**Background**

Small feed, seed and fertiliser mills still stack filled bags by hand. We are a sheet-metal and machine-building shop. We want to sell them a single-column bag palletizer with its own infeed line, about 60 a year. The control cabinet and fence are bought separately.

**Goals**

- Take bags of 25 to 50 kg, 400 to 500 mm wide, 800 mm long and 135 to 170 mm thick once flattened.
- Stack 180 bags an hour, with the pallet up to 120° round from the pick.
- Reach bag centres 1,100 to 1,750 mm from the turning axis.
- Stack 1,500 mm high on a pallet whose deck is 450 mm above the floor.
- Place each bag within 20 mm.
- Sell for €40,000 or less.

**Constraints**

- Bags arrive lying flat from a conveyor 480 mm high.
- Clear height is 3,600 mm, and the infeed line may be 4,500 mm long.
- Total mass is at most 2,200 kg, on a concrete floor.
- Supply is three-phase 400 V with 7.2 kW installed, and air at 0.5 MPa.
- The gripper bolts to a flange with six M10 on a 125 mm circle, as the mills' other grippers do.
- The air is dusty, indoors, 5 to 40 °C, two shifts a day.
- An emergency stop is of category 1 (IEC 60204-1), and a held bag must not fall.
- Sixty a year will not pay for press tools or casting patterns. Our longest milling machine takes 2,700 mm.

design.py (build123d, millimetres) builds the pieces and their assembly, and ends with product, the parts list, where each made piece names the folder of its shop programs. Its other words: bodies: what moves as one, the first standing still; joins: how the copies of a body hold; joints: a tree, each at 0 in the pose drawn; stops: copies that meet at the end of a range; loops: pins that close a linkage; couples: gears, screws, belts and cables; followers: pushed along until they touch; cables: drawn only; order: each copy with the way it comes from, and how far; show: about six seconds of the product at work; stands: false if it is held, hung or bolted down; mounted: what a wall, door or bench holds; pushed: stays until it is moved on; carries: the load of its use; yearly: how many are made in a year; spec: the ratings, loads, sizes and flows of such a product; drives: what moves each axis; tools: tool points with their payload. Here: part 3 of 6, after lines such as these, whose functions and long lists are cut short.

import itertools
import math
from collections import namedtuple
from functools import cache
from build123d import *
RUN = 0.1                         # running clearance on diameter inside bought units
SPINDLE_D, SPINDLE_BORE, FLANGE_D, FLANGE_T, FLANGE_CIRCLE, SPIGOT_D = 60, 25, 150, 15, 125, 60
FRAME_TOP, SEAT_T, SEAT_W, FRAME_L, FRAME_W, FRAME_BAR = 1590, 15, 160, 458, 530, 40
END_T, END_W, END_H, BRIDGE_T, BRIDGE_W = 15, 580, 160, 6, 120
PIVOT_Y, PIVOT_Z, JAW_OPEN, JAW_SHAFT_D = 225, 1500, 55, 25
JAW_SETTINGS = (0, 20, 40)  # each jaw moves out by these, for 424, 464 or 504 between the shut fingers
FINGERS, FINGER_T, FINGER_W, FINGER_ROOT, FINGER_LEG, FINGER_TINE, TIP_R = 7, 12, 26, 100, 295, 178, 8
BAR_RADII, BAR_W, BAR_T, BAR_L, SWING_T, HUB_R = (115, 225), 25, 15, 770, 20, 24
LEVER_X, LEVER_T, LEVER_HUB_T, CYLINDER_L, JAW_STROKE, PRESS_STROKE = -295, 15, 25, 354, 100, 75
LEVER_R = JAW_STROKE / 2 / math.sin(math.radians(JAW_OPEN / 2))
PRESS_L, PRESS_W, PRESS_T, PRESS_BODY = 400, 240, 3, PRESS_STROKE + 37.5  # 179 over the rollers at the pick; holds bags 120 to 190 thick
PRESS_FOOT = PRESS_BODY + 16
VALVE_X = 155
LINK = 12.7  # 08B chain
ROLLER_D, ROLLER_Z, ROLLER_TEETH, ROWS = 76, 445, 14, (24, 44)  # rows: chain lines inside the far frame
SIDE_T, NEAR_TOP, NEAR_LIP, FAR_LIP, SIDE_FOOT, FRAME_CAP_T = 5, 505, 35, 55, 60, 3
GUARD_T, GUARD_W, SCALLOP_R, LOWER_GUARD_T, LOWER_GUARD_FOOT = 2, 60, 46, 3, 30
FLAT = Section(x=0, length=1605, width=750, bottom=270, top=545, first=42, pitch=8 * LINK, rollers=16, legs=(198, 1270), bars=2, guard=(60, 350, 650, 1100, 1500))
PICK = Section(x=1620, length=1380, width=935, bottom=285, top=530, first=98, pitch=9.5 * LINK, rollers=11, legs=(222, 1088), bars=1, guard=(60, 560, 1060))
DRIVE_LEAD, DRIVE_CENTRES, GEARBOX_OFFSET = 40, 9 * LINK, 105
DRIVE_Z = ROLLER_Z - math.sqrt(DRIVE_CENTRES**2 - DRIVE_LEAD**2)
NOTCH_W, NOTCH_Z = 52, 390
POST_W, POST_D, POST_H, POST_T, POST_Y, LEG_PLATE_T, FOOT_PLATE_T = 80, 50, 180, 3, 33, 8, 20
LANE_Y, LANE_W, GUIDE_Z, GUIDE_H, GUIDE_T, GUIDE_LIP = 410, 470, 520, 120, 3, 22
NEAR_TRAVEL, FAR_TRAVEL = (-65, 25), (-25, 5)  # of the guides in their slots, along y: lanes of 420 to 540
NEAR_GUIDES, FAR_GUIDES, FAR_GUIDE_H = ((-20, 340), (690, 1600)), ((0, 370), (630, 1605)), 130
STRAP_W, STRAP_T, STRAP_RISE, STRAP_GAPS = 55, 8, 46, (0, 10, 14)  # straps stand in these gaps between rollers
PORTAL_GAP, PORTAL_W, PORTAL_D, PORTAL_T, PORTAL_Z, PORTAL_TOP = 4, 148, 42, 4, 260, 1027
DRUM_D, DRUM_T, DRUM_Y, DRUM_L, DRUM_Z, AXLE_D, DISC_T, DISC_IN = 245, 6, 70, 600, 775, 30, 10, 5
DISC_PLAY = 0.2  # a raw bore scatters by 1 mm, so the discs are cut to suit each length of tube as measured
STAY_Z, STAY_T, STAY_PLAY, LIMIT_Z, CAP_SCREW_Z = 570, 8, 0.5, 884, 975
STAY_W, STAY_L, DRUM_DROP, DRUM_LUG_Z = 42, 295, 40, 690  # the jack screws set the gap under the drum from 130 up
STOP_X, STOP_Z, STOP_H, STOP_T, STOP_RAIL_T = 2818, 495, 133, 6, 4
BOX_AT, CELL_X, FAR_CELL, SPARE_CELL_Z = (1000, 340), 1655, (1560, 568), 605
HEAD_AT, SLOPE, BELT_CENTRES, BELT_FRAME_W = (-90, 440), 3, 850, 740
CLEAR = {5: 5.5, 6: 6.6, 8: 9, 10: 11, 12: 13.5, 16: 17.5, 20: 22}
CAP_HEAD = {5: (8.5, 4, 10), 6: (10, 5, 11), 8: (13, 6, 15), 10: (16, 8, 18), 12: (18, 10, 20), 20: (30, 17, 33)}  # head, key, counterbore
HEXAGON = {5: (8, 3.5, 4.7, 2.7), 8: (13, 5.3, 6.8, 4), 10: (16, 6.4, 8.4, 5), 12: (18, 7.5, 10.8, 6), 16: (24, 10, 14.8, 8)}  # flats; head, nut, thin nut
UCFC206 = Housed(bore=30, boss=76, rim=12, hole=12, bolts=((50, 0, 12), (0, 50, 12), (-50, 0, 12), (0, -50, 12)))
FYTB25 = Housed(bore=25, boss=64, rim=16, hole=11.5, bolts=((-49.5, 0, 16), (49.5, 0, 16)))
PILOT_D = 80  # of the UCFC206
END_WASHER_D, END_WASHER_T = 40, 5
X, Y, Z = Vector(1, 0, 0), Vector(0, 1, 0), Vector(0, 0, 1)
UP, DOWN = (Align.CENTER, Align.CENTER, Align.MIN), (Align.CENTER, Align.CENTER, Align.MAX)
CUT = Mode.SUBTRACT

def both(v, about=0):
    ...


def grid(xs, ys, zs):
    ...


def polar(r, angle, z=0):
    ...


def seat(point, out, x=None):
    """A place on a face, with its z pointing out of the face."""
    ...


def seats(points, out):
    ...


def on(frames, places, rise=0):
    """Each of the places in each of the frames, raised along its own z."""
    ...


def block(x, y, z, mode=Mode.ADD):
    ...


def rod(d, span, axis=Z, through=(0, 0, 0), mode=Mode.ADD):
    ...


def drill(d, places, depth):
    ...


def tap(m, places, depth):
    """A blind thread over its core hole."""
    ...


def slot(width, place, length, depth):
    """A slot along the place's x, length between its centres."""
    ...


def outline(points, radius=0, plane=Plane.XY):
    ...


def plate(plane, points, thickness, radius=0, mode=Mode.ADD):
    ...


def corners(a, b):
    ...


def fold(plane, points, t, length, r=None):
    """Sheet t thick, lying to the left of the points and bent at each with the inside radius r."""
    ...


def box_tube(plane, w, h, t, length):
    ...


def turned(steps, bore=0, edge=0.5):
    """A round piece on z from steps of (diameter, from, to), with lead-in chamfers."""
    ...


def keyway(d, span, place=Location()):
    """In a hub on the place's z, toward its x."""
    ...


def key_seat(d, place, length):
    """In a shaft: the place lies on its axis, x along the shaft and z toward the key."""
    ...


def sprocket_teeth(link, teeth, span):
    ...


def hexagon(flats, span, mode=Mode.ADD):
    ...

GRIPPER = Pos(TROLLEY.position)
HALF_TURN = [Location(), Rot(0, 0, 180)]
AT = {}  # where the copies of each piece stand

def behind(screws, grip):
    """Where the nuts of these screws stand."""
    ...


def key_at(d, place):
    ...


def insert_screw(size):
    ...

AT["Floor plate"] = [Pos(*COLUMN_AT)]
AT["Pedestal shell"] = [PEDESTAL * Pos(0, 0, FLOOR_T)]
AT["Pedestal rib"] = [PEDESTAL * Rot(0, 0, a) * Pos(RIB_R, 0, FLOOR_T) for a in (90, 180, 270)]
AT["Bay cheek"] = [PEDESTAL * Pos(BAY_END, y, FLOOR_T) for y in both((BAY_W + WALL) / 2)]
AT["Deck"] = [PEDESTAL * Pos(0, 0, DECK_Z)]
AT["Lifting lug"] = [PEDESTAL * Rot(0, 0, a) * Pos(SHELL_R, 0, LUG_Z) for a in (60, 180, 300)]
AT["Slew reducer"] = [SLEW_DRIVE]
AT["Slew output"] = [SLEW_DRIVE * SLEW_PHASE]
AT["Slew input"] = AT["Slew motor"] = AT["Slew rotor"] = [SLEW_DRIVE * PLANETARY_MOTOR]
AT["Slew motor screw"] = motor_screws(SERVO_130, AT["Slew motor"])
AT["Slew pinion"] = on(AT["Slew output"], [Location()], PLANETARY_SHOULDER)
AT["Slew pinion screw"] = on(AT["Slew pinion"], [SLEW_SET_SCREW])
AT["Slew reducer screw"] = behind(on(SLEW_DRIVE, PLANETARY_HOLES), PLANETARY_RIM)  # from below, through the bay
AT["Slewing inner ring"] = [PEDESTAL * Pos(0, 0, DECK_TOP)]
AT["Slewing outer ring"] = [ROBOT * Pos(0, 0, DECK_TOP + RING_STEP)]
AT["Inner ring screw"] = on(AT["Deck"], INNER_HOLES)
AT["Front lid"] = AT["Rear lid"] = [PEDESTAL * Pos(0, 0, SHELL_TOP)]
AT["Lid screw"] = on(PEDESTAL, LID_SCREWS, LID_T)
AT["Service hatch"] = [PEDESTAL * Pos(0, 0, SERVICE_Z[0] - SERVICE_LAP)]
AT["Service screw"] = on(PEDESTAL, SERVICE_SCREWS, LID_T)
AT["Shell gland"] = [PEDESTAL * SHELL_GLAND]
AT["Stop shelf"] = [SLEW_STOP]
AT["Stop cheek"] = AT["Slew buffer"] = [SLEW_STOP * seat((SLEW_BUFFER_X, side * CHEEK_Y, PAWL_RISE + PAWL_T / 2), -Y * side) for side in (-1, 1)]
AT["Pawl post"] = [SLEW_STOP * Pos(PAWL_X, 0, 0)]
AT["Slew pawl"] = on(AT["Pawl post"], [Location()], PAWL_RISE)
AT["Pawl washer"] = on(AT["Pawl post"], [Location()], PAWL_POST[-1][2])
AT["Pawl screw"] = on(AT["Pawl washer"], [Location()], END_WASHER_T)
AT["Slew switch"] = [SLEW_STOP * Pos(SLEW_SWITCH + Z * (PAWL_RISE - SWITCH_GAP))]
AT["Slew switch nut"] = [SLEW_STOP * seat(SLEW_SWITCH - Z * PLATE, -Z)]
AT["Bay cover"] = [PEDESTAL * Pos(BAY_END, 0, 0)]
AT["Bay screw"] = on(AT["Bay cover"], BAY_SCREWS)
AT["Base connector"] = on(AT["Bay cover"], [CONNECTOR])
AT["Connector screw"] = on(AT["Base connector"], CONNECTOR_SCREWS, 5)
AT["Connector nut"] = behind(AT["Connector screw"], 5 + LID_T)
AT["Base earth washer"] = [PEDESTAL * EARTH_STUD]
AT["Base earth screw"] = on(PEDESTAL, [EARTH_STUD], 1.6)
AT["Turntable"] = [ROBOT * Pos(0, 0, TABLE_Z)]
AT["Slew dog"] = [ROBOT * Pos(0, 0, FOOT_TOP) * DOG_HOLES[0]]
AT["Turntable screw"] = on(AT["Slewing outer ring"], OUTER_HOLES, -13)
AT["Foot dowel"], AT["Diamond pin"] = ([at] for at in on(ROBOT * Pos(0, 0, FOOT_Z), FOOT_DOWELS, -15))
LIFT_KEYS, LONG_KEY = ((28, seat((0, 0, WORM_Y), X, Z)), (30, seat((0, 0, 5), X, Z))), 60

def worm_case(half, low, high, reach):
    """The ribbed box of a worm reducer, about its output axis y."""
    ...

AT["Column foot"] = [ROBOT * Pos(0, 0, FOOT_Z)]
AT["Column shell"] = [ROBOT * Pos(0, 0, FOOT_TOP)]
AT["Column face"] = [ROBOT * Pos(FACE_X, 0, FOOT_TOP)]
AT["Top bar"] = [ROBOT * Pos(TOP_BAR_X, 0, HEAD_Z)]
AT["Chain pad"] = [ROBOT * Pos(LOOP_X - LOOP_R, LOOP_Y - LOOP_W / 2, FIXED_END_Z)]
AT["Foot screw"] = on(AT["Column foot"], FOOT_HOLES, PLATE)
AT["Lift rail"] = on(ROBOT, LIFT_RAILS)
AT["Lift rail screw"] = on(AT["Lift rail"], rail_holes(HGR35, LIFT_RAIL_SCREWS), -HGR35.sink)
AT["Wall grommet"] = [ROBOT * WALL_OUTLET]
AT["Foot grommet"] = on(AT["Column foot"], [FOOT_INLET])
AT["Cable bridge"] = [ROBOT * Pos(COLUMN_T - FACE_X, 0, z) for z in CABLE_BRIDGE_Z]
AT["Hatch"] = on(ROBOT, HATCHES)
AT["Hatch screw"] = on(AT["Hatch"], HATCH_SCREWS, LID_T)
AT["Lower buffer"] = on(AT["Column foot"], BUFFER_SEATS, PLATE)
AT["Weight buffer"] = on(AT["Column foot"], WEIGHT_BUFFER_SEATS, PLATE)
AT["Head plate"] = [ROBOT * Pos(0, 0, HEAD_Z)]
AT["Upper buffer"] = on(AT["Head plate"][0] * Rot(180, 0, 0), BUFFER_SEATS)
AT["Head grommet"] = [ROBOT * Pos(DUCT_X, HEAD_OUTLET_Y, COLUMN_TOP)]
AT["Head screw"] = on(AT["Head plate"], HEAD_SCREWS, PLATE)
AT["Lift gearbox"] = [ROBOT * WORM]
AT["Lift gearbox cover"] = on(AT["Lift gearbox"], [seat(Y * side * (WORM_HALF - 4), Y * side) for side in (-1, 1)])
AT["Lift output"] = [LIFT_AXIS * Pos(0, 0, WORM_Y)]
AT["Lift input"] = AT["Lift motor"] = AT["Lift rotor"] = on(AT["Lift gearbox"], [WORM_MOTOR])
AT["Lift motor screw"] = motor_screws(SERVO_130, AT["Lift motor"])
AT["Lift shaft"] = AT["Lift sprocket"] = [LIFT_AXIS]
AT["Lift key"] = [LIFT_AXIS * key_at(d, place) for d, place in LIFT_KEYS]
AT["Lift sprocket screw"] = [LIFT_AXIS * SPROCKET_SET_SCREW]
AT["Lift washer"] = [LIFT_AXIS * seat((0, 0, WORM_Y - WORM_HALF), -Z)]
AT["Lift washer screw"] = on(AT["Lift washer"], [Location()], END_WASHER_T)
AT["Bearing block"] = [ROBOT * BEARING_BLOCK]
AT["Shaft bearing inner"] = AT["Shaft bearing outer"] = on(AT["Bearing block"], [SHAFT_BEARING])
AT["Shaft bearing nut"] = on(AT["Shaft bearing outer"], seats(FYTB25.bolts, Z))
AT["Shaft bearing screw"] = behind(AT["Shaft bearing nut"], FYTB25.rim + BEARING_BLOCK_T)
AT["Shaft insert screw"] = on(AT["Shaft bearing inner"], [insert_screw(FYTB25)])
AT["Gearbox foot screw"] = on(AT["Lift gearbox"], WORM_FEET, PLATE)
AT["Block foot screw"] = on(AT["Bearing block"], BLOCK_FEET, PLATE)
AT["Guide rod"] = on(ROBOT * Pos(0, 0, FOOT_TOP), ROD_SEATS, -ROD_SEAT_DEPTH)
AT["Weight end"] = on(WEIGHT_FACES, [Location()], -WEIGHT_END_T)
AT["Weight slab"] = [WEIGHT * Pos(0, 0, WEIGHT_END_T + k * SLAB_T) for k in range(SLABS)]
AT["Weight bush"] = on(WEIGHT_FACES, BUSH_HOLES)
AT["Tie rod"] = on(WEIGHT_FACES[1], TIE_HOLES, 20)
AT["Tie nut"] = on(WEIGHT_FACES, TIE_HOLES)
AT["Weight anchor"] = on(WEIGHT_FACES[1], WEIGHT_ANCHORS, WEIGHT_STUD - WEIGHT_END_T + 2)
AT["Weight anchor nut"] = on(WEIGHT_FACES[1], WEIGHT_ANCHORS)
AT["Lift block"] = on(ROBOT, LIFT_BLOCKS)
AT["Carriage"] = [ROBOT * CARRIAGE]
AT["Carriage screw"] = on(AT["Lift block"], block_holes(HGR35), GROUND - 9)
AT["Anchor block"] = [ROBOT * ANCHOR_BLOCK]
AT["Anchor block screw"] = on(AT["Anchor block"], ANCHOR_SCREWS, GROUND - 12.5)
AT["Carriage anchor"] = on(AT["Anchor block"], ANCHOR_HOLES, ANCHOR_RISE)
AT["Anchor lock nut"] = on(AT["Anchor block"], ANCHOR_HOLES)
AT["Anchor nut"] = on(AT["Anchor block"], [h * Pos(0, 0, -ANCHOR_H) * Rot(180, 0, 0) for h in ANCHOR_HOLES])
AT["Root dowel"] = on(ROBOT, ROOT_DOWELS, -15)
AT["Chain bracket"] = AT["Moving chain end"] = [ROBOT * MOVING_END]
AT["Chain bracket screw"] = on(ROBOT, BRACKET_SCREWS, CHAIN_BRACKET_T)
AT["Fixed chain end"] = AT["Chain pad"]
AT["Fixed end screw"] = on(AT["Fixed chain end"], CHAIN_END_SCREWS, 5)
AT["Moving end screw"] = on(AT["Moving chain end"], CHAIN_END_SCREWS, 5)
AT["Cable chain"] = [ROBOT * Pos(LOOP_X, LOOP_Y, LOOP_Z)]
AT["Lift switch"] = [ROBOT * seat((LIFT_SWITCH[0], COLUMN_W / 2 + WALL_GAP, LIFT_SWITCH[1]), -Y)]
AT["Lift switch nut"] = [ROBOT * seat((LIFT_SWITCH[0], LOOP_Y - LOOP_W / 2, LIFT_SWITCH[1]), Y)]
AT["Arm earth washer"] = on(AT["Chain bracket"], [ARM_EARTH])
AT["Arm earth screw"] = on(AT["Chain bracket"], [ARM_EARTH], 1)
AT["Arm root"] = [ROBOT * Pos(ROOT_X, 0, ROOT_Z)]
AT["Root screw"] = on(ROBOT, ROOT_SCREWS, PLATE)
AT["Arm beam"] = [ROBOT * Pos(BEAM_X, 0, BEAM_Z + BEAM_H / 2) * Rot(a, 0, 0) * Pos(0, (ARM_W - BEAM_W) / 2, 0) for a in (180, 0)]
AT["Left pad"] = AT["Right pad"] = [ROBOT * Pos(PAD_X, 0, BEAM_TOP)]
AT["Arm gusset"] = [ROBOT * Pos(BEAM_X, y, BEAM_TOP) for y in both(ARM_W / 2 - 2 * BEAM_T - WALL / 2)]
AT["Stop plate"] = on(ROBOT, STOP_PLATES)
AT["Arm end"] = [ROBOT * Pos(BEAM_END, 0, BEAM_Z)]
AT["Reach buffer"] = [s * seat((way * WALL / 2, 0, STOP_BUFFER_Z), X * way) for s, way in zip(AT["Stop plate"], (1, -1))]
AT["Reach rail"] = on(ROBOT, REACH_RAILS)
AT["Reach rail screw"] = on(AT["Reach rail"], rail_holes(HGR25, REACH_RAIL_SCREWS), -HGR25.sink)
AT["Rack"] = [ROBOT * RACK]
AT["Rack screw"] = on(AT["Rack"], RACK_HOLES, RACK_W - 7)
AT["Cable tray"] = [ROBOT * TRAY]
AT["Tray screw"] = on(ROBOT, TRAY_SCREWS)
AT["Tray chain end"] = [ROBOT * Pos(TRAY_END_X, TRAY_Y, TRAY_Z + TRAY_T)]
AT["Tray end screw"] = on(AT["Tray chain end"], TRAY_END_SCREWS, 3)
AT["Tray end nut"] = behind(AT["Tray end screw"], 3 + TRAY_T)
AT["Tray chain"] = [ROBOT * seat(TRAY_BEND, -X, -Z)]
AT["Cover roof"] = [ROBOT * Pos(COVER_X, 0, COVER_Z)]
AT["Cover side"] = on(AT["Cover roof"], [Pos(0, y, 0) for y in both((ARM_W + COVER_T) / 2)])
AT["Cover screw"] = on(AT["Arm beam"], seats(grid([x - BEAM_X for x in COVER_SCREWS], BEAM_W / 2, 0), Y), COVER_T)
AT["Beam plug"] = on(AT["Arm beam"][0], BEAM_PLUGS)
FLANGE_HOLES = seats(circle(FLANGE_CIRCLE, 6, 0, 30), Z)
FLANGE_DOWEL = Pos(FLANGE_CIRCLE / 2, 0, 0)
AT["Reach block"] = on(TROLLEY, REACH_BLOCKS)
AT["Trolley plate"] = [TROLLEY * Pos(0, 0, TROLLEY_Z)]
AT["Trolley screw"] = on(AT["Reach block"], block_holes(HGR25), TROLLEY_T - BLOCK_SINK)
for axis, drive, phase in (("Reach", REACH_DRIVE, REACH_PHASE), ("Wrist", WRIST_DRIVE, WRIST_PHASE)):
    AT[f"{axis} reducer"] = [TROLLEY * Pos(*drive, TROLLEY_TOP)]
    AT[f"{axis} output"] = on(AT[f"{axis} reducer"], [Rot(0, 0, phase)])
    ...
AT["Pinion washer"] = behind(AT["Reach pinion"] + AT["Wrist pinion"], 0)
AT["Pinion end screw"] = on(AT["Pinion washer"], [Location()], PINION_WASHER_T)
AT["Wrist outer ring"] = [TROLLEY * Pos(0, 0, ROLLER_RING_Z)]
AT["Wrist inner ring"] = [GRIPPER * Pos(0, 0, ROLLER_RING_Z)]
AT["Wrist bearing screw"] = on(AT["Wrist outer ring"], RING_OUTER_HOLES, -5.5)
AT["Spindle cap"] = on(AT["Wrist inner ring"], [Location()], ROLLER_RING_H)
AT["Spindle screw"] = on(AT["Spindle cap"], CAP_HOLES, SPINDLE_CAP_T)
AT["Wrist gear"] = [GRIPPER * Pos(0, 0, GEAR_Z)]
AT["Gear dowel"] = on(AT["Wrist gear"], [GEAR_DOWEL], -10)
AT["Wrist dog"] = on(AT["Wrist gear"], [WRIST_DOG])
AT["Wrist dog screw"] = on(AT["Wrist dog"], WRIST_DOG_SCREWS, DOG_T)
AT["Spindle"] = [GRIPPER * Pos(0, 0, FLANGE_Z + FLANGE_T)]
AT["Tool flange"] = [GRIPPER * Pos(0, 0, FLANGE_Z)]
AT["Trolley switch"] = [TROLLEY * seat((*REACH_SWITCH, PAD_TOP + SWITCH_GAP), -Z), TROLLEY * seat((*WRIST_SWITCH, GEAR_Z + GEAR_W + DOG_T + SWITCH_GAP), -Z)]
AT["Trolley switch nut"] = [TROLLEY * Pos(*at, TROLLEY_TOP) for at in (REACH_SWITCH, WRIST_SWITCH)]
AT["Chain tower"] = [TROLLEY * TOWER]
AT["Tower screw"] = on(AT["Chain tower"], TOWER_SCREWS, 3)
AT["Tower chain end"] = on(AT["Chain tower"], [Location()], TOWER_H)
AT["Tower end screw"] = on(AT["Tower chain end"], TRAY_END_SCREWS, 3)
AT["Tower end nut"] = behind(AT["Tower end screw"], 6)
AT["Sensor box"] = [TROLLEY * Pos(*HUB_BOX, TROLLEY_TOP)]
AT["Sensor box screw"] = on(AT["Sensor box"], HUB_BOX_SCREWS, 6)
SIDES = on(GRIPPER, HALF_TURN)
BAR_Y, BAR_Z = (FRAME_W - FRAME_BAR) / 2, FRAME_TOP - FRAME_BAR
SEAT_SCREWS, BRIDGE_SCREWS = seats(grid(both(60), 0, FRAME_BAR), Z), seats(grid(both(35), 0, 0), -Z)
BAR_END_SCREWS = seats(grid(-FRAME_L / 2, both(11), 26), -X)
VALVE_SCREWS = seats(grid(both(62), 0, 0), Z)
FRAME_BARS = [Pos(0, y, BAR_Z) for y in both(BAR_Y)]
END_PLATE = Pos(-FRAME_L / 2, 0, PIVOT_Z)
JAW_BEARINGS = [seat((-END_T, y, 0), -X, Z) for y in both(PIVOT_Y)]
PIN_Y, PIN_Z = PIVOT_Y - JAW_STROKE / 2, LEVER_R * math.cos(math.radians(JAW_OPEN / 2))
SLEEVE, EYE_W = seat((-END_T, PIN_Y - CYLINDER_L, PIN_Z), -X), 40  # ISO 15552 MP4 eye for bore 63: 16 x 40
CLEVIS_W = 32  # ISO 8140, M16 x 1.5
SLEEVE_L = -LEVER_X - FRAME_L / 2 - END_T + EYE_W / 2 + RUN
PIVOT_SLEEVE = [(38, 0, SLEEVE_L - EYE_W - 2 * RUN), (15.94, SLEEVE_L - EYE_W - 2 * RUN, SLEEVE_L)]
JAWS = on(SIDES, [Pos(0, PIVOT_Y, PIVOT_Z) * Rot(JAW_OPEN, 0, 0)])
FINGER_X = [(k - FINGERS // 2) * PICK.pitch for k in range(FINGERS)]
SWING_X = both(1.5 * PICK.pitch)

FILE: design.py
LEVER_HUB_X = LEVER_X + (LEVER_T - LEVER_HUB_T) / 2
JAW_SHAFT_X, SHORT_KEY = (LEVER_HUB_X - 18, FRAME_L / 2 + END_T + 42), 20
JAW_KEYS = seats(grid([*SWING_X, LEVER_HUB_X], 0, 0), Y)
BAR_SEATS = seats(grid(0, FINGER_W / 2, [-r for r in BAR_RADII]), Y)
BAR_HOLES = seats(grid([*FINGER_X, *SWING_X], 0, BAR_T), Z)
# The hubs are slit and clamped, and their keys only clock them. At a friction of 0.12 the lever's M10 (35 kN) holds 210 N m, a swing arm's M8 (18 kN) 108.
HUB_CLAMP, LEVER_CLAMP, HUB_LUG, SLIT_W, LEVER_STEP = seat((0, HUB_R, 22), Y), seat((0, HUB_R, -23), Y), 36, 2, 60
LEVER_PIN = Rot(-JAW_OPEN / 2, 0, 0) * Pos(0, 0, LEVER_R)
PRESS_TOP_HOLES, PRESS_FOOT_HOLES = seats(grid(both(41), both(15), 0), Z), seats(grid(both(39), both(13), -PRESS_FOOT), -Z)
PRESS_RODS, PRESS_ROD_OUT = ((-32, 16), (0, 12), (32, 16)), 24  # the guide rods stand out of the cylinder's back
JAW_PORTS, PRESS_PORTS = [Vector(x, 46, 14) for x in (49, 236)], [Vector(0, -33, z) for z in (-20, 20 - PRESS_BODY)]
REED = Vector(185, 38, 0)  # where the lead leaves the switch that says the jaw is shut
VALVE_PLUG, VALVE_INLET, VALVE_INPUTS = Vector(36, 42, 50), Vector(0, 42, 50), [Vector(x, 42, 50) for x in (-44, -28)]


@cache
def make_gripper_seat():
    top = Pos(0, 0, SEAT_T)
    with BuildPart() as p:
        plate(Plane.XY, corners(both(SEAT_W / 2), both(FRAME_W / 2)), SEAT_T, 8)
        rod(SPIGOT_D, (0, SEAT_T), mode=CUT)
        drill(10, on(top, FLANGE_HOLES), SEAT_T)
        drill(8, [top * FLANGE_DOWEL], SEAT_T)
        drill(CLEAR[8], on(on(Pos(0, 0, -FRAME_TOP), FRAME_BARS), SEAT_SCREWS, SEAT_T), SEAT_T)
    return p.part


@cache
def make_frame_bar():
    with BuildPart() as p:
        block(both(FRAME_L / 2), both(FRAME_BAR / 2), (0, FRAME_BAR))
        tap(8, SEAT_SCREWS + BRIDGE_SCREWS + on(HALF_TURN, BAR_END_SCREWS), 20)
        tap(6, on(Pos(VALVE_X, 0, FRAME_BAR), VALVE_SCREWS), 14)
    return p.part


@cache
def make_gripper_end():
    y, top, mouth = END_W / 2, FRAME_TOP - PIVOT_Z + 3, JAW_SHAFT_D + 9
    ear, rise = both(JAW_SETTINGS[-1] / 2 + 20, SLEEVE.position.Y + JAW_SETTINGS[-1] / 2), round(PIN_Z) + 20
    lower = [(-y, top - END_H), (-175, top - END_H), (-130, -25), (130, -25), (175, top - END_H), (y, top - END_H)]
    with BuildPart() as p:
        plate(Plane.YZ, [*lower, (y, top), (ear[1] + 30, top), (ear[1], rise), (ear[0], rise), (ear[0] - 30, top), (-y, top)], -END_T, 10)
        for side in (-1, 1):
            slot(mouth, seat((0, side * (PIVOT_Y + 40), 0), X), 80, END_T)
        drill(44, seats(grid(0, (-80, 0, 80), 22), X), END_T)
        for out in JAW_SETTINGS:
            bearings = [Pos(0, side * out, 0) * at for side, at in zip((-1, 1), JAW_BEARINGS)]
            drill(10, on(bearings, seats(FYTB25.bolts, Z), -FYTB25.rim) + [Pos(0, out, 0) * SLEEVE], END_T)
        drill(CLEAR[8], on(on(END_PLATE.inverse(), FRAME_BARS), BAR_END_SCREWS, END_T), END_T)
    return p.part


@cache
def make_press_bridge():
    with BuildPart() as p:
        plate(Plane.XY, corners(both(BRIDGE_W / 2), both(FRAME_W / 2)), -BRIDGE_T, 8)
        drill(CLEAR[6], PRESS_TOP_HOLES, BRIDGE_T)
        drill(18, [Pos(x, 0) for x, _ in PRESS_RODS if x], BRIDGE_T)
        drill(CLEAR[8], on(on(Pos(0, 0, -BAR_Z), FRAME_BARS), BRIDGE_SCREWS, BRIDGE_T), BRIDGE_T)
    return p.part


@cache
def make_press_cylinder():  # MGPM25-75: small enough that it cannot force the jaws open
    with BuildPart() as p:
        plate(Plane.XY, corners(both(46.5), both(21)), -PRESS_BODY, 3)
        for port in PRESS_PORTS:
            rod(12, (port.Y, -21), Y, (0, 0, port.Z))
        rod(25 + RUN, (-27 - PRESS_STROKE, -10), mode=CUT)
        for x, d in PRESS_RODS:
            rod(d + RUN, (-PRESS_BODY, 0 if x else -10), through=(x, 0, 0), mode=CUT)
        drill(6, PRESS_TOP_HOLES, 15)
    return p.part


@cache
def make_press_rod():
    with BuildPart() as p:
        block(both(45.5), both(19), (-PRESS_FOOT, 10 - PRESS_FOOT))
        rod(25, (-27, -10))
        for x, d in PRESS_RODS:
            rod(d, (10 - PRESS_FOOT, PRESS_ROD_OUT if x else -12), through=(x, 0, 0))
        drill(6, PRESS_FOOT_HOLES, 10)
    return p.part


@cache
def make_press_plate():
    y = PRESS_W / 2
    with BuildPart() as p:
        fold(Plane.YZ.offset(-PRESS_L / 2), [(-y - 20, 20), (-y, 0), (y, 0), (y + 20, 20)], PRESS_T, PRESS_L)
        drill(CLEAR[6], on(Pos(0, 0, PRESS_FOOT), PRESS_FOOT_HOLES), PRESS_T)
    return p.part


@cache
def make_valve_terminal():
    with BuildPart() as p:
        block(both(70), both(30), (0, 10))
        block(both(54), both(30), (10, 28))
        for x in (-36, 0, 36):
            block(both(16, x), both(30), (28, 64))
            for port in both(8, x):
                rod(12, (30, 38), Y, (port, 0, 19))
        for d, at in zip((18, 14, 9, 9), (VALVE_PLUG, VALVE_INLET, *VALVE_INPUTS)):
            rod(d, (30, at.Y), Y, (at.X, 0, at.Z))
        drill(CLEAR[6], on(Pos(0, 0, 10), VALVE_SCREWS), 10)
    return p.part


@cache
def make_jaw_shaft():
    with BuildPart() as p:
        rod(JAW_SHAFT_D - 0.02, JAW_SHAFT_X, X)
        for place in JAW_KEYS:
            key_seat(JAW_SHAFT_D, place, SHORT_KEY)
    return p.part


def jaw_hub(t, m, clamp, slit):
    rod(JAW_SHAFT_D, both(t / 2), X, mode=CUT)
    keyway(JAW_SHAFT_D, both(t / 2), seat((0, 0, 0), X))
    drill(CLEAR[m], [clamp], 2 * HUB_R)
    if slit:
        block(both(t / 2), both(SLIT_W / 2), (0, math.copysign(HUB_LUG, clamp.position.Z)), CUT)


@cache
def make_swing_arm(slit=True):
    y, end = FINGER_W / 2, -BAR_RADII[1] - 18
    half = [(HUB_R, HUB_LUG), (HUB_R, -12), (y, -80), (y, end)]
    with BuildPart() as p:
        plate(Plane.YZ.offset(-SWING_T / 2), half[::-1] + [(-a, b) for a, b in half], SWING_T, 4)
        jaw_hub(SWING_T, 8, HUB_CLAMP, slit)
        tap(6, BAR_SEATS, 17)
    return p.part


@cache
def make_jaw_lever(slit=True):
    lean, tip, t = 90 - JAW_OPEN / 2, 16, LEVER_HUB_T
    pin = polar(LEVER_R, lean)
    with BuildPart() as p:
        with BuildSketch(Plane.YZ) as s:
            Polygon((-HUB_R, -HUB_LUG), (HUB_R, -HUB_LUG), (HUB_R, 0), pin + polar(tip, lean - 88), pin + polar(tip, lean + 80), (-HUB_R, 12), align=None)
            fillet(s.vertices().group_by(Axis.Y)[0], 4)
            with Locations(pin):
                Circle(tip)
        extrude(amount=t / 2, both=True)
        if slit:
            block((-t / 2, t / 2 - LEVER_T), both(LEVER_R), (LEVER_STEP, 2 * LEVER_R), CUT)  # thinned for the clevis
        jaw_hub(t, 10, LEVER_CLAMP, slit)
        drill(16.03, [LEVER_PIN * seat(X * t / 2, X)], t)
    return p.part


@cache
def make_finger_bar():
    with BuildPart() as p:
        block(both(BAR_L / 2), both(BAR_W / 2), (0, BAR_T))
        drill(CLEAR[6], BAR_HOLES, BAR_T)
    return p.part


@cache
def make_finger():
    y, z = FINGER_W / 2, -FINGER_LEG
    with BuildPart() as p:
        with BuildSketch(Plane.YZ) as s:
            Polygon((y, -FINGER_ROOT), (-y, -FINGER_ROOT), (-y, z + y + 2), (-FINGER_TINE, z + TIP_R), (-FINGER_TINE, z - TIP_R), (y, z - y - 2), align=None)
            fillet(s.vertices().sort_by_distance((y, z - y, 0))[0], 16)
            fillet(s.vertices().sort_by_distance((-y, z + y, 0))[0], 8)
            with Locations((-FINGER_TINE, z)):
                Circle(TIP_R)
        extrude(amount=FINGER_T / 2, both=True)
        tap(6, BAR_SEATS, 17)
    return p.part


@cache
def make_jaw_cylinder():
    """ISO 15552, bore 63, from the pin of its rear eye."""
    front = 153 + JAW_STROKE
    with BuildPart() as p:
        rod(32, both(EYE_W / 2))
        block((0, 32), both(16), both(EYE_W / 2))
        for x in (32, front - 34):
            plate(Plane.YZ.offset(x), corners(both(37.5), both(37.5)), 34, 7)
        rod(69, (66, front - 34), X)
        for y, z, _ in grid(both(28.25), both(28.25), 0):
            rod(8, (66, front - 34), X, (0, y, z))
        rod(45, (front, front + 28), X)
        for port in JAW_PORTS:  # elbows
            rod(16, (37, port.Y + 7), Y, (port.X, 0, 0))
            rod(12, (0, port.Z), Z, (port.X, port.Y, 0))
        block((REED.X, REED.X + 26), (33, REED.Y + 4), both(4))
        rod(16, both(EYE_W / 2), mode=CUT)
        rod(63 + RUN, (78, 104 + JAW_STROKE), X, mode=CUT)
        rod(20 + RUN, (110, front + 28), X, mode=CUT)
    return p.part


@cache
def make_jaw_rod():
    with BuildPart() as p:
        rod(63, (78, 104), X)
        rod(20, (104, CYLINDER_L - 64), X)
        block((CYLINDER_L - 64, CYLINDER_L + 20), both(16), both(CLEVIS_W / 2))
        block((CYLINDER_L - 34, CYLINDER_L + 20), both(16), both(8), CUT)
        rod(16, both(CLEVIS_W / 2), through=(CYLINDER_L, 0, 0), mode=CUT)
    return p.part


@cache
def make_pivot_sleeve():
    with BuildPart() as p:
        turned(PIVOT_SLEEVE, 10.5)
    return p.part


AT["Gripper seat"] = [GRIPPER * Pos(0, 0, FRAME_TOP)]
AT["Flange dowel"] = on(AT["Gripper seat"], [FLANGE_DOWEL], 3)
AT["Flange bolt"] = on(AT["Tool flange"], FLANGE_HOLES, FLANGE_T)
AT["Frame bar"] = on(GRIPPER, FRAME_BARS)
AT["Seat screw"] = on(AT["Frame bar"], SEAT_SCREWS, SEAT_T)
AT["Gripper end"] = on(SIDES, [END_PLATE])
AT["Gripper end screw"] = on(on(SIDES, FRAME_BARS), BAR_END_SCREWS, END_T)
AT["Press bridge"] = [GRIPPER * Pos(0, 0, BAR_Z)]
AT["Bridge screw"] = on(AT["Frame bar"], BRIDGE_SCREWS, BRIDGE_T)
AT["Press cylinder"] = AT["Press rod"] = on(AT["Press bridge"], [Location()], -BRIDGE_T)
AT["Press cylinder screw"] = on(AT["Press bridge"], PRESS_TOP_HOLES)
AT["Press plate"] = on(AT["Press rod"], [Location()], -PRESS_FOOT - PRESS_T)
AT["Press plate screw"] = on(AT["Press rod"], PRESS_FOOT_HOLES, PRESS_T)
AT["Valve terminal"] = [GRIPPER * Pos(VALVE_X, -BAR_Y, FRAME_TOP)]
AT["Valve screw"] = on(AT["Valve terminal"], VALVE_SCREWS, 10)
AT["Jaw shaft"] = JAWS
AT["Swing arm key"] = on(JAWS, [key_at(JAW_SHAFT_D, k) for k in JAW_KEYS[:2]])
AT["Lever key"] = on(JAWS, [key_at(JAW_SHAFT_D, JAW_KEYS[2])])
AT["Swing arm"] = on(JAWS, [Pos(x, 0, 0) for x in SWING_X])
AT["Swing arm screw"] = on(AT["Swing arm"], [HUB_CLAMP])
AT["Swing arm nut"] = behind(AT["Swing arm screw"], 2 * HUB_R)
AT["Finger bar"] = on(JAWS, BAR_SEATS)
AT["Finger"] = on(JAWS, [Pos(x, 0, 0) for x in FINGER_X])
AT["Finger screw"] = on(AT["Finger bar"], BAR_HOLES)
AT["Jaw lever"] = on(JAWS, [Pos(LEVER_HUB_X, 0, 0)])
AT["Lever screw"] = on(AT["Jaw lever"], [LEVER_CLAMP])
AT["Lever nut"] = behind(AT["Lever screw"], 2 * HUB_R)
AT["Jaw bearing"] = AT["Jaw bearing insert"] = on(AT["Gripper end"], JAW_BEARINGS)
AT["Jaw bearing screw"] = on(AT["Jaw bearing"], seats(FYTB25.bolts, Z))
AT["Jaw insert screw"] = on(AT["Jaw bearing"], [insert_screw(FYTB25)])
AT["Pivot sleeve"] = on(AT["Gripper end"], [SLEEVE])
AT["Pivot washer"] = on(AT["Pivot sleeve"], [Location()], SLEEVE_L)
AT["Pivot screw"] = on(AT["Pivot sleeve"], [Location()], SLEEVE_L + 2)
AT["Jaw cylinder"] = AT["Jaw rod"] = on(SIDES, [seat((LEVER_X, PIN_Y - CYLINDER_L, PIVOT_Z + PIN_Z), X, Y)])
AT["Clevis pin"] = on(AT["Jaw rod"], [seat((CYLINDER_L, 0, -CLEVIS_W / 2), -Z)])
AT["Clevis nut"] = on(AT["Jaw rod"], [Pos(CYLINDER_L, 0, CLEVIS_W / 2)])

# ---------------------------------------------------------------- roller sections
SECTIONS = {"Flattener": FLAT, "Pick-up": PICK}
GEARBOX_BOLTS = seats(grid(both(35), GEARBOX_OFFSET, both(35)), -Y)
GEARBOX_HALF, GEARBOX_RIM, MOTOR_RISE, MOTOR_GLAND = 46, 10, 50, Vector(-170, 62, 152)
LEG_SCREWS = seats(grid(both(56), 0, -LEG_PLATE_T), -Z)
STRAP_SCREWS, BELT_STRAP_SCREWS = (-90, -210), (-70, -115)  # below the guide's lower edge
NEAR_LANE, FAR_LANE = both(LANE_W / 2, LANE_Y)
GUIDE_SCREWS, BRACKET_BOLT_Y = (75, 98), -102  # from the guide's lower edge and its back
BRACKET_BOLTS = seats(grid(both(13), BRACKET_BOLT_Y, STRAP_RISE + STRAP_T), Z)
PORTAL_X = FLAT.first + (PORTAL_GAP + 0.5) * FLAT.pitch
PORTAL_SCREWS = grid(both(FLAT.pitch / 2), 0, FLAT.bottom + 25)
STRAP_X = [FLAT.first + (k + 0.5) * FLAT.pitch for k in STRAP_GAPS]
SPLICE_X, SPLICE_Z = (FLAT.length + PICK.x) / 2, 385
SPLICE_SCREWS = seats(grid(both(24), 0, 0), -Y)
STOP_RAIL_X = PICK.x + PICK.first + (PICK.rollers - 1.5) * PICK.pitch
STOP_RAIL_SCREWS = seats(grid(both(PICK.pitch / 2), -19, 0), Z)
STOP_RAILS = [Pos(STOP_RAIL_X, NEAR_LIP, NEAR_TOP), Pos(STOP_RAIL_X, PICK.width - GUARD_W, PICK.top + GUARD_T) * Rot(0, 0, 180)]
STOP_SCREWS = seats(grid(both(18), -STOP_RAIL_T, 34), -Y)
STOP_CELL = seat((STOP_X, LANE_Y, 555), -X)  # looks through the end stop, and says that a bag lies against it
CELL = Pos(CELL_X, 0, NEAR_TOP)
CELL_SCREWS = seats(grid(both(9), 17, 0), Z)
BOX = seat((BOX_AT[0], FLAT.width, BOX_AT[1]), Y)
BOX_SCREWS = seats(grid(both(110), 0, 0), Z)
BOX_GLANDS = [27 * k for k in range(-3, 4)]

DRIVE_SHAFT = [(24.98, 5 - GEARBOX_HALF, GEARBOX_HALF), (32, GEARBOX_HALF, GEARBOX_OFFSET + ROWS[0] - 8), (19.98, GEARBOX_OFFSET + ROWS[0] - 8, GEARBOX_OFFSET + ROWS[0] + 24)]
DRIVE_KEYS = ((25, seat((0, 0, 0), X, Z), LONG_KEY), (20, seat((0, 0, GEARBOX_OFFSET + ROWS[0] + 9), X, Z), SHORT_KEY))
DRIVE_SET_SCREW = seat((20, 0, 14), X)


def roller_x(section):
    return [section.first + k * section.pitch for k in range(section.rollers)]


def gearbox_at(section):
    return Pos(section.first + DRIVE_LEAD, section.width + GEARBOX_OFFSET, DRIVE_Z) * Rot(0, 0, 180)


def leg_tops(section):
    return [Pos(x, y, section.bottom) for x in section.legs for y in (POST_Y, section.width - POST_Y)]


def guard_screws(section):
    return seats(grid(section.guard, section.width - 26, section.top), Z)


def lower_guard_screws(section):
    return seats(grid((60, section.length / 2, section.length - 60), section.width - 42, section.bottom), -Z)


def side_frame(section, far):
    """A folded channel with the holes that every section has."""
    t, w, low = SIDE_T, section.width, section.bottom
    points = [(w - SIDE_FOOT, low), (w, low), (w, section.top), (w - FAR_LIP, section.top)] if far else [(NEAR_LIP, NEAR_TOP), (0, NEAR_TOP), (0, low), (SIDE_FOOT, low)]
    fold(Plane.YZ, points, t, section.length)
    drill(CLEAR[10], seats(grid(roller_x(section), w * far, ROLLER_Z), Y if far else -Y), t)
    drill(CLEAR[8], on(leg_tops(section)[far::2], LEG_SCREWS, -LEG_PLATE_T), t)
    if far:
        drill(5, guard_screws(section), t)
        drill(CLEAR[5], lower_guard_screws(section), t)
        drill(CLEAR[8], on(gearbox_at(section), GEARBOX_BOLTS), t)
        drill(40, [gearbox_at(section) * seat(Y * GEARBOX_OFFSET, -Y)], t)


@cache
def make_flattener_near_frame():
    with BuildPart() as p:
        side_frame(FLAT, False)
        drill(CLEAR[8], seats(grid(STRAP_X, 0, [GUIDE_Z + z for z in STRAP_SCREWS]), -Y), SIDE_T)
        drill(CLEAR[8], on(Pos(PORTAL_X, 0, 0), seats(PORTAL_SCREWS, -Y)) + on(Pos(SPLICE_X, 0, SPLICE_Z), SPLICE_SCREWS[:1]), SIDE_T)
        drill(6.6, seats(grid([x + FLAT.pitch / 2 for x in roller_x(FLAT)[1:10] if abs(x - PORTAL_X) > PORTAL_W / 2 + 20], 0, 380), -Y), SIDE_T)
    return p.part


@cache
def make_flattener_far_frame():
    with BuildPart() as p:
        side_frame(FLAT, True)
        drill(CLEAR[8], on(Pos(PORTAL_X, FLAT.width, 0), seats(PORTAL_SCREWS, Y)), SIDE_T)
        drill(5, on(BOX, BOX_SCREWS), SIDE_T)
    return p.part


@cache
def make_pick_up_near_frame():
    here = Pos(-PICK.x, 0, 0)
    with BuildPart() as p:
        side_frame(PICK, False)
        with BuildSketch(Plane.XZ):
            with Locations(*[(x + PICK.pitch / 2, NOTCH_Z) for x in roller_x(PICK)[:-1]]):
                RectangleRounded(NOTCH_W, 2 * (NEAR_TOP - NOTCH_Z), 5, align=UP[1:])
        extrude(amount=-NEAR_LIP, mode=CUT)
        drill(5, on(here * STOP_RAILS[0], STOP_RAIL_SCREWS) + on(here * CELL, CELL_SCREWS), SIDE_T)
        drill(CLEAR[8], on(here * Pos(SPLICE_X, 0, SPLICE_Z), SPLICE_SCREWS[1:]), SIDE_T)
        drill(CLEAR[8], seats(grid(PICK.legs[1] - 95, 0, (315, 350)) + grid(PICK.legs[1] + 120, 0, (315, 350)) + [(PICK.length - 22, 0, 420)], -Y), SIDE_T)
    return p.part


@cache
def make_pick_up_far_frame():
    with BuildPart() as p:
        side_frame(PICK, True)
        drill(5, on(Pos(-PICK.x, 0, 0) * STOP_RAILS[1], STOP_RAIL_SCREWS, -GUARD_T), SIDE_T)
    return p.part


def chain_guard(section):
    """Down to the rollers' axes, where the lower guard meets it round their collars."""
    w, top = section.width, section.top + GUARD_T
    fold(Plane.YZ, [(w, top), (w - GUARD_W, top), (w - GUARD_W, ROLLER_Z)], GUARD_T, section.length)
    drill(2 * SCALLOP_R, seats(grid(roller_x(section), w - GUARD_W, ROLLER_Z), -Y), GUARD_T)
    drill(CLEAR[5], on(Pos(0, 0, GUARD_T), guard_screws(section)), GUARD_T)


def make_lower_guard(section):
    y, low, t, end = section.width - GUARD_W, section.bottom + SIDE_T, LOWER_GUARD_T, FRAME_CAP_T + 1
    with BuildPart() as p:
        fold(Plane.YZ.offset(end), [(y, ROLLER_Z - 1), (y, low), (y + LOWER_GUARD_FOOT, low)], t, section.length - 2 * end)
        drill(2 * SCALLOP_R, seats(grid(roller_x(section), y, ROLLER_Z), -Y), t)
        drill(20, on(leg_tops(section)[1::2], LEG_SCREWS, -LEG_PLATE_T - SIDE_T), t)
        drill(5, on(Pos(0, 0, SIDE_T), lower_guard_screws(section)), t)
    return p.part


def make_frame_cap(w, h):
    """Closes the end of a side frame, from the lower corner of its web."""
    with BuildPart() as p:
        plate(Plane.YZ, [(6, 0), (w, 0), (w, h), (6, h), (0, h - 6), (0, 6)], FRAME_CAP_T)
    return p.part


@cache
def make_flattener_lower_guard():
    return make_lower_guard(FLAT)


@cache
def make_pick_up_lower_guard():
    return make_lower_guard(PICK)


@cache
def make_flattener_far_cap():
    return make_frame_cap(48, FLAT.top - FLAT.bottom - 2 * SIDE_T)


@cache
def make_pick_up_far_cap():
    return make_frame_cap(48, PICK.top - PICK.bottom - 2 * SIDE_T)


@cache
def make_flattener_near_cap():
    return make_frame_cap(NEAR_LIP - SIDE_T, NEAR_TOP - FLAT.bottom - 2 * SIDE_T)


@cache
def make_flattener_guard():
    with BuildPart() as p:
        chain_guard(FLAT)
    return p.part


@cache
def make_pick_up_guard():
    with BuildPart() as p:
        chain_guard(PICK)
        drill(CLEAR[5], on(Pos(-PICK.x, 0, 0) * STOP_RAILS[1], STOP_RAIL_SCREWS), GUARD_T)
    return p.part


def roller_ends(width):
    return [seat((0, 0, 0), -Z), seat((0, 0, width - 2 * SIDE_T), Z)]


@cache
def make_roller_shaft(width):
    length = width - 2 * SIDE_T
    with BuildPart() as p:
        turned([(26, 0, 6.9), (20, 6.9, length - 7.9), (26, length - 7.9, length)], edge=0)
        drill(10, roller_ends(width), 26)
    return p.part


@cache
def make_roller_tube(width):
    end = width - 2 * SIDE_T - 8
    with BuildPart() as p:
        turned([(ROLLER_D, 66, end)], 20 + RUN, 0)
        rod(ROLLER_D - 6, (78, end - 12), mode=CUT)
    return p.part


@cache
def make_roller_head():
    with BuildPart() as p:
        turned([(45, 7, 49), (2 * SCALLOP_R - 6, 49, 66)], edge=0)
        for row in ROWS:
            sprocket_teeth(LINK, ROLLER_TEETH, both(3.5, row - SIDE_T))
        rod(20 + RUN, (7, 66), mode=CUT)
    return p.part


@cache
def make_chain_loop(centres):
    with BuildPart() as p:
        for r, half, mode in ((34.5, 7, Mode.ADD), (31.6, 3.9, CUT), (22.5, 7, CUT)):
            with BuildSketch():
                with Locations((centres / 2, 0)):
                    SlotCenterToCenter(centres, 2 * r)
            extrude(amount=half, both=True, mode=mode)
    return p.part


@cache
def make_drive_sprocket():
    with BuildPart() as p:
        turned([(45, -8, 8), (40, 8, 24)], edge=0)
        sprocket_teeth(LINK, ROLLER_TEETH, both(3.5))
        rod(20, (-8, 24), mode=CUT)
        keyway(20, (-8, 24))
        drill(6, [DRIVE_SET_SCREW], 10)
    return p.part


@cache
def make_drive_shaft():
    with BuildPart() as p:
        turned(DRIVE_SHAFT)
        for d, place, length in DRIVE_KEYS:
            key_seat(d, place, length)
        tap(10, [seat((0, 0, DRIVE_SHAFT[0][1]), -Z)], 20)
    return p.part


@cache
def make_conveyor_gearbox():
    """Size 50 worm gearbox about its output axis y, with an output flange."""
    half = GEARBOX_HALF - 3
    with BuildPart() as p:
        worm_case(half, 60, 84, 60)
        plate(Plane.XZ.offset(half), corners(both(52), (-52, 76)), -5, 6, CUT)
        rod(86, (-half, 5 - half), Y)
        rod(66, (-half, 2 - half), Y, mode=CUT)
        rod(56, (half, GEARBOX_OFFSET), Y)
        rod(125, (GEARBOX_OFFSET - GEARBOX_RIM, GEARBOX_OFFSET), Y)
        rod(66, (-80, -60), X, (0, 0, MOTOR_RISE))
        rod(200, (-91, -80), X, (0, 0, MOTOR_RISE))
        rod(80 + RUN, both(11.1), Y, mode=CUT)
        rod(40 + RUN, (-half, GEARBOX_OFFSET), Y, mode=CUT)
        drill(CLEAR[8], on(Location(), GEARBOX_BOLTS, GEARBOX_RIM), GEARBOX_RIM)
    return p.part


@cache
def make_conveyor_motor():
    """IEC 80 motor with a B5 flange, in its gearbox's coordinates."""
    axis = Plane((-91, 0, MOTOR_RISE), x_dir=Y, z_dir=-X)
    with BuildPart() as p:
        with Locations(axis.location):
            with Locations(Pos(0, 0, 5)):
                Cylinder(100, 10)
            Cylinder(66, 160, align=UP)
        with BuildSketch(axis.offset(22)):
            with PolarLocations(70, 24):
                Rectangle(18, 4)
        extrude(amount=133)
        cowl = [(0, 155), (80, 155), (80, 200), (76, 211), (66, 218), (56, 218), (56, 214), (0, 214)]
        revolve(outline(cowl, plane=Plane(axis.origin, x_dir=Y, z_dir=Z)), Axis(axis.origin, X))
        plate(Plane.XY.offset(MOTOR_RISE + 55), corners(both(42, MOTOR_GLAND.X), both(42)), 66, 6)
        plate(Plane.XY.offset(MOTOR_RISE + 121), corners(both(45, MOTOR_GLAND.X), both(45)), 8, 7)
        rod(22, (42, MOTOR_GLAND.Y), Y, (MOTOR_GLAND.X, 0, MOTOR_GLAND.Z))
    return p.part


@cache
def make_leg_post():
    with BuildPart() as p:
        box_tube(Plane.XY.offset(-POST_H), POST_W, POST_D, POST_T, POST_H)
    return p.part


@cache
def make_leg_plate():
    with BuildPart() as p:
        plate(Plane.XY, corners(both(70), both(POST_D / 2 + 4)), -LEG_PLATE_T, 5)
        drill(CLEAR[8], LEG_SCREWS, LEG_PLATE_T)
    return p.part


def make_foot_plate(w, d):
    with BuildPart() as p:
        plate(Plane.XY, corners(both(w / 2), both(d / 2)), -FOOT_PLATE_T, 6)
        drill(16, [Location()], FOOT_PLATE_T)
    return p.part


def make_cross_bar(width):
    length = width - 2 * POST_Y - POST_D
    with BuildPart() as p:
        box_tube(Plane.XZ.offset(-length / 2), 40, 60, POST_T, length)
        drill(6.6, [seat((0, 0, -30), -Z)], POST_T)  # vent
    return p.part


@cache
def make_leg_foot_plate():
    return make_foot_plate(POST_W, POST_D)


@cache
def make_flattener_cross_bar():
    return make_cross_bar(FLAT.width)


@cache
def make_pick_up_cross_bar():
    return make_cross_bar(PICK.width)


@cache
def make_foot():
    """Levelling foot with an anchor lug toward -y."""
    with BuildPart() as p:
        with BuildSketch():
            Circle(42)
            Polygon(polar(42, -14), polar(42, 194), polar(19, 194) - Y * 95, polar(19, -14) - Y * 95, align=None)
            with Locations((0, -95)):
                Circle(19)
                Circle(6.5, mode=CUT)
        extrude(amount=7)
        with Locations((0, 0, 7)):
            Cone(38, 13, 15, align=UP)
        hexagon(19, (22, 32))
        rod(16, (32, 120))
    return p.part


for name, section in SECTIONS.items():
    origin, w = Pos(section.x, 0, 0), section.width
    AT[f"{name} near frame"] = AT[f"{name} far frame"] = AT[f"{name} guard"] = AT[f"{name} lower guard"] = [origin]
    AT[f"{name} far cap"] = [origin * Pos(x, w - SIDE_T, section.bottom + SIDE_T) * Rot(0, 0, 180) for x in (FRAME_CAP_T, section.length)]
    AT[f"{name} roller"] = AT[f"{name} roller head"] = AT[f"{name} roller shaft"] = on(origin, seats(grid(roller_x(section), w - SIDE_T, ROLLER_Z), -Y))
    AT[f"{name} chain"] = [at * Pos(0, 0, ROWS[1 - k % 2] - SIDE_T) for k, at in enumerate(AT[f"{name} roller"][:-1])]
    AT[f"{name} cross bar"] = [origin * Pos(x, w / 2, section.bottom - LEG_PLATE_T - POST_H + 32) for x in section.legs[: section.bars]]
    for end, side in zip(roller_ends(w), ("far", "near")):
        portal = (PORTAL_GAP, PORTAL_GAP + 1) if section is FLAT else ()
        AT[f"{name} {side} screw"] = [at * end * Pos(0, 0, SIDE_T) for k, at in enumerate(AT[f"{name} roller"]) if k not in portal]
AT["Roller gearbox"] = AT["Roller motor"] = [Pos(s.x, 0, 0) * gearbox_at(s) for s in SECTIONS.values()]
AT["Roller gearbox bolt"] = on(AT["Roller gearbox"], GEARBOX_BOLTS, GEARBOX_RIM)
AT["Roller gearbox output"] = AT["Drive shaft"] = on(AT["Roller gearbox"], [seat((0, 0, 0), Y, -Z)])
AT["Drive key"], AT["Sprocket key"] = (on(AT["Drive shaft"], [key_at(d, place)]) for d, place, _ in DRIVE_KEYS)
AT["Drive washer"] = on(AT["Drive shaft"], [seat((0, 0, -GEARBOX_HALF), -Z)])
AT["Drive washer screw"] = on(AT["Drive washer"], [Location()], END_WASHER_T)
AT["Drive sprocket"] = on(AT["Drive shaft"], [Location()], GEARBOX_OFFSET + ROWS[0])
AT["Drive sprocket screw"] = on(AT["Drive sprocket"], [DRIVE_SET_SCREW], 0.5)
AT["Drive chain"] = [seat(at.position, -Y, Vector(-DRIVE_LEAD, 0, ROLLER_Z - DRIVE_Z)) for at in AT["Drive sprocket"]]
AT["Leg plate"] = [Pos(s.x, 0, 0) * top for s in SECTIONS.values() for top in leg_tops(s)]
AT["Leg screw"] = on(AT["Leg plate"], LEG_SCREWS)
AT["Leg post"] = on(AT["Leg plate"], [Location()], -LEG_PLATE_T)
AT["Leg foot plate"] = on(AT["Leg post"], [Location()], -POST_H)
AT["Guard screw"] = on(Pos(PICK.x, 0, 0), guard_screws(PICK), GUARD_T)
AT["Lower guard screw"] = [Pos(s.x, 0, 0) * at for s in SECTIONS.values() for at in lower_guard_screws(s)]
AT["Flattener near cap"] = [Pos(0, SIDE_T, FLAT.bottom + SIDE_T)]


# ---------------------------------------------------------------- guides, portal, drum and end stop
# The drum presses a bag with its own weight, 350 N: its axle lies on two jack screws, and rises in slots until the stays meet the limit screws.
DRUM_RISE = LIMIT_Z - CAP_HEAD[12][0] / 2 - STAY_W / 2 - DRUM_Z
DRUM_JACK = Pos(0, 16, DRUM_Z - (AXLE_D - 0.02) / 2 - HEXAGON[12][1])
AXLE_L, STAY_SHOULDER = FLAT.width + 2 * (PORTAL_T + STAY_PLAY), 10


def guide_section(length, start):
    """The lane is on the +y side."""
    fold(Plane.YZ.offset(start), [(0, 0), (0, GUIDE_H), (-GUIDE_LIP, GUIDE_H)], GUIDE_T, length)


def make_near_guide(x0, x1):
    with BuildPart() as p:
        guide_section(x1 - x0, 0)
        drill(CLEAR[8], seats(grid([x - x0 for x in STRAP_X if x0 < x < x1], 0, GUIDE_SCREWS), Y), GUIDE_T)
        if x0 < FAR_CELL[0] < x1:
            drill(14, seats(grid(FAR_CELL[0] - x0, 0, [z - GUIDE_Z for z in (FAR_CELL[1], SPARE_CELL_Z)]), Y), GUIDE_T)
    return p.part


def make_far_guide(x0, x1):
    here = Pos(-x0, -FAR_LANE - sum(FAR_TRAVEL) / 2, GUIDE_T - FLAT.top)
    with BuildPart() as p:
        fold(Plane.YZ, [(0, FAR_GUIDE_H), (0, 0), (FLAT.width + 10 - FAR_LANE, 0)], GUIDE_T, x1 - x0)
        for screw in guard_screws(FLAT):
            if x0 < screw.position.X < x1:
                slot(CLEAR[5], here * screw * Rot(0, 0, 90), FAR_TRAVEL[1] - FAR_TRAVEL[0], GUIDE_T)
        if x0 < FAR_CELL[0] < x1:
            drill(12, seats(grid(FAR_CELL[0] - x0, 0, [z - FLAT.top - GUARD_T for z in (FAR_CELL[1], SPARE_CELL_Z)]), -Y), GUIDE_T)  # the lower one, for thin bags
    return p.part


@cache
def make_short_near_guide():
    return make_near_guide(*NEAR_GUIDES[0])


@cache
def make_long_near_guide():
    return make_near_guide(*NEAR_GUIDES[1])


@cache
def make_short_far_guide():
    return make_far_guide(*FAR_GUIDES[0])


@cache
def make_long_far_guide():
    return make_far_guide(*FAR_GUIDES[1])


def make_strap(screws, guide, spare=()):
    """From the frame's outer face, level with the guide's lower edge; guide: how far in the lane begins."""
    t, bolts = STRAP_T, on(Pos(0, guide - GUIDE_T, -STRAP_T), BRACKET_BOLTS)
    with BuildPart() as p:
        fold(Plane.YZ.offset(-STRAP_W / 2), [(bolts[0].position.Y + 25, STRAP_RISE), (-t, STRAP_RISE), (-t, screws[1] - 28)], t, STRAP_W, 12)
        drill(CLEAR[8], seats(grid(0, -t, [*screws, *spare]), -Y), t)
        drill(8, bolts, t)
    return p.part


@cache
def make_guide_strap():
    return make_strap(STRAP_SCREWS, NEAR_LANE)


@cache
def make_belt_strap():
    return make_strap(BELT_STRAP_SCREWS, (BELT_FRAME_W - LANE_W) / 2, (-46, 2))


@cache
def make_guide_bracket():
    """From the guide's back, level with its lower edge."""
    t, (out, inward) = STRAP_T, NEAR_TRAVEL
    with BuildPart() as p:
        fold(Plane.YZ.offset(-STRAP_W / 2), [(BRACKET_BOLT_Y - inward - 13, STRAP_RISE), (0, STRAP_RISE), (0, GUIDE_H - 8)], t, STRAP_W, 12)
        for bolt in BRACKET_BOLTS:
            slot(CLEAR[8], bolt * Pos(0, -(out + inward) / 2) * Rot(0, 0, 90), inward - out, t)
        drill(8, seats(grid(0, 0, GUIDE_SCREWS), Y), t)
    return p.part


@cache
def make_portal_upright():
    x, t, top = PORTAL_W / 2, PORTAL_T, PORTAL_TOP - 2 * PORTAL_T
    face = Pos(0, 0, -PORTAL_Z)
    with BuildPart() as p:
        fold(Plane.XY, [(x, -PORTAL_D), (x, 0), (-x, 0), (-x, -PORTAL_D)], t, top - PORTAL_Z)
        drill(CLEAR[10], on(face, seats(grid(both(FLAT.pitch / 2), 0, ROLLER_Z), Y)), t)
        drill(CLEAR[8], on(face, seats(PORTAL_SCREWS + grid(both(48), 0, CAP_SCREW_Z) + grid(both(48), 0, STAY_Z), Y)), t)
        drill(8, [face * seat((0, 0, STAY_Z), Y)], t)
        drill(CLEAR[12], [face * seat((0, 0, LIMIT_Z), Y)], t)
        slot(AXLE_D + 0.6, face * seat((0, 0, DRUM_Z + (DRUM_RISE - DRUM_DROP) / 2), Y, Z), DRUM_RISE + DRUM_DROP + 2, t)
    return p.part


@cache
def make_upright_foot():
    x, y = PORTAL_W / 2 - PORTAL_T, -PORTAL_T
    with BuildPart() as p:
        plate(Plane.XY, [(-x, -PORTAL_D), (x, -PORTAL_D), (x, y - 5), (x - 5, y), (5 - x, y), (-x, y - 5)], PORTAL_T)
    return p.part


@cache
def make_drum_lug():
    with BuildPart() as p:
        plate(Plane.XY, corners(both(22), (0, 2 * DRUM_JACK.position.Y)), 12, 3)
        drill(12, [Pos(0, DRUM_JACK.position.Y, 12)], 12)
    return p.part


@cache
def make_portal_cap():
    x, y = PORTAL_W / 2 + PORTAL_T + 0.3, FLAT.width / 2 + PORTAL_D
    with BuildPart() as p:
        fold(Plane.XZ.offset(-y), [(x, -34), (x, 0), (-x, 0), (-x, -34)], PORTAL_T, 2 * y)
    return p.part


@cache
def make_cap_lug():
    with BuildPart() as p:
        plate(Plane.XZ, corners(both(PORTAL_W / 2 - 10), (-20, PORTAL_TOP - PORTAL_T - CAP_SCREW_Z)), -8, 4)
        drill(8, seats(grid(both(48), 0, 0), -Y), 8)
    return p.part


@cache
def make_drum_stay():
    """Keeps the axle from turning and from moving along."""
    with BuildPart() as p:
        with BuildSketch(Plane.XZ):
            with Locations((0, -STAY_L / 2)):
                SlotCenterToCenter(STAY_L, STAY_W, rotation=90)
        extrude(amount=STAY_T)
        drill(CLEAR[12], [seat((0, -STAY_T, 0), -Y)], STAY_T)
        slot(10.5, seat((0, -STAY_T, STAY_Z - DRUM_Z - (DRUM_RISE - DRUM_DROP) / 2), -Y, Z), DRUM_RISE + DRUM_DROP + 2, STAY_T)
    return p.part


@cache
def make_drum_tube():
    with BuildPart() as p:
        turned([(DRUM_D, *both(DRUM_L / 2))], DRUM_D - 2 * DRUM_T, 0)
    return p.part


@cache
def make_drum_disc():
    with BuildPart() as p:
        turned([(DRUM_D - 2 * DRUM_T - DISC_PLAY, -DISC_T, 0)], PILOT_D + 0.4, 0)
        drill(10, on(Location(), seats(UCFC206.bolts, Z), -UCFC206.rim), DISC_T)
    return p.part


AXLE_ENDS = [seat(Z * side * AXLE_L / 2, Z * side) for side in (1, -1)]


@cache
def make_drum_axle():
    with BuildPart() as p:
        rod(AXLE_D - 0.02, both(AXLE_L / 2))
        tap(12, AXLE_ENDS, 26)
    return p.part


@cache
def make_stop_rail():
    t = STOP_RAIL_T
    with BuildPart() as p:
        fold(Plane.YZ.offset(-92), [(-NEAR_LIP, 0), (0, 0), (0, 52)], t, 184)
        drill(CLEAR[5], on(Pos(0, 0, t), STOP_RAIL_SCREWS), t)
        slot(CLEAR[6], seat((0, -t, 34), -Y), 140, t)
    return p.part
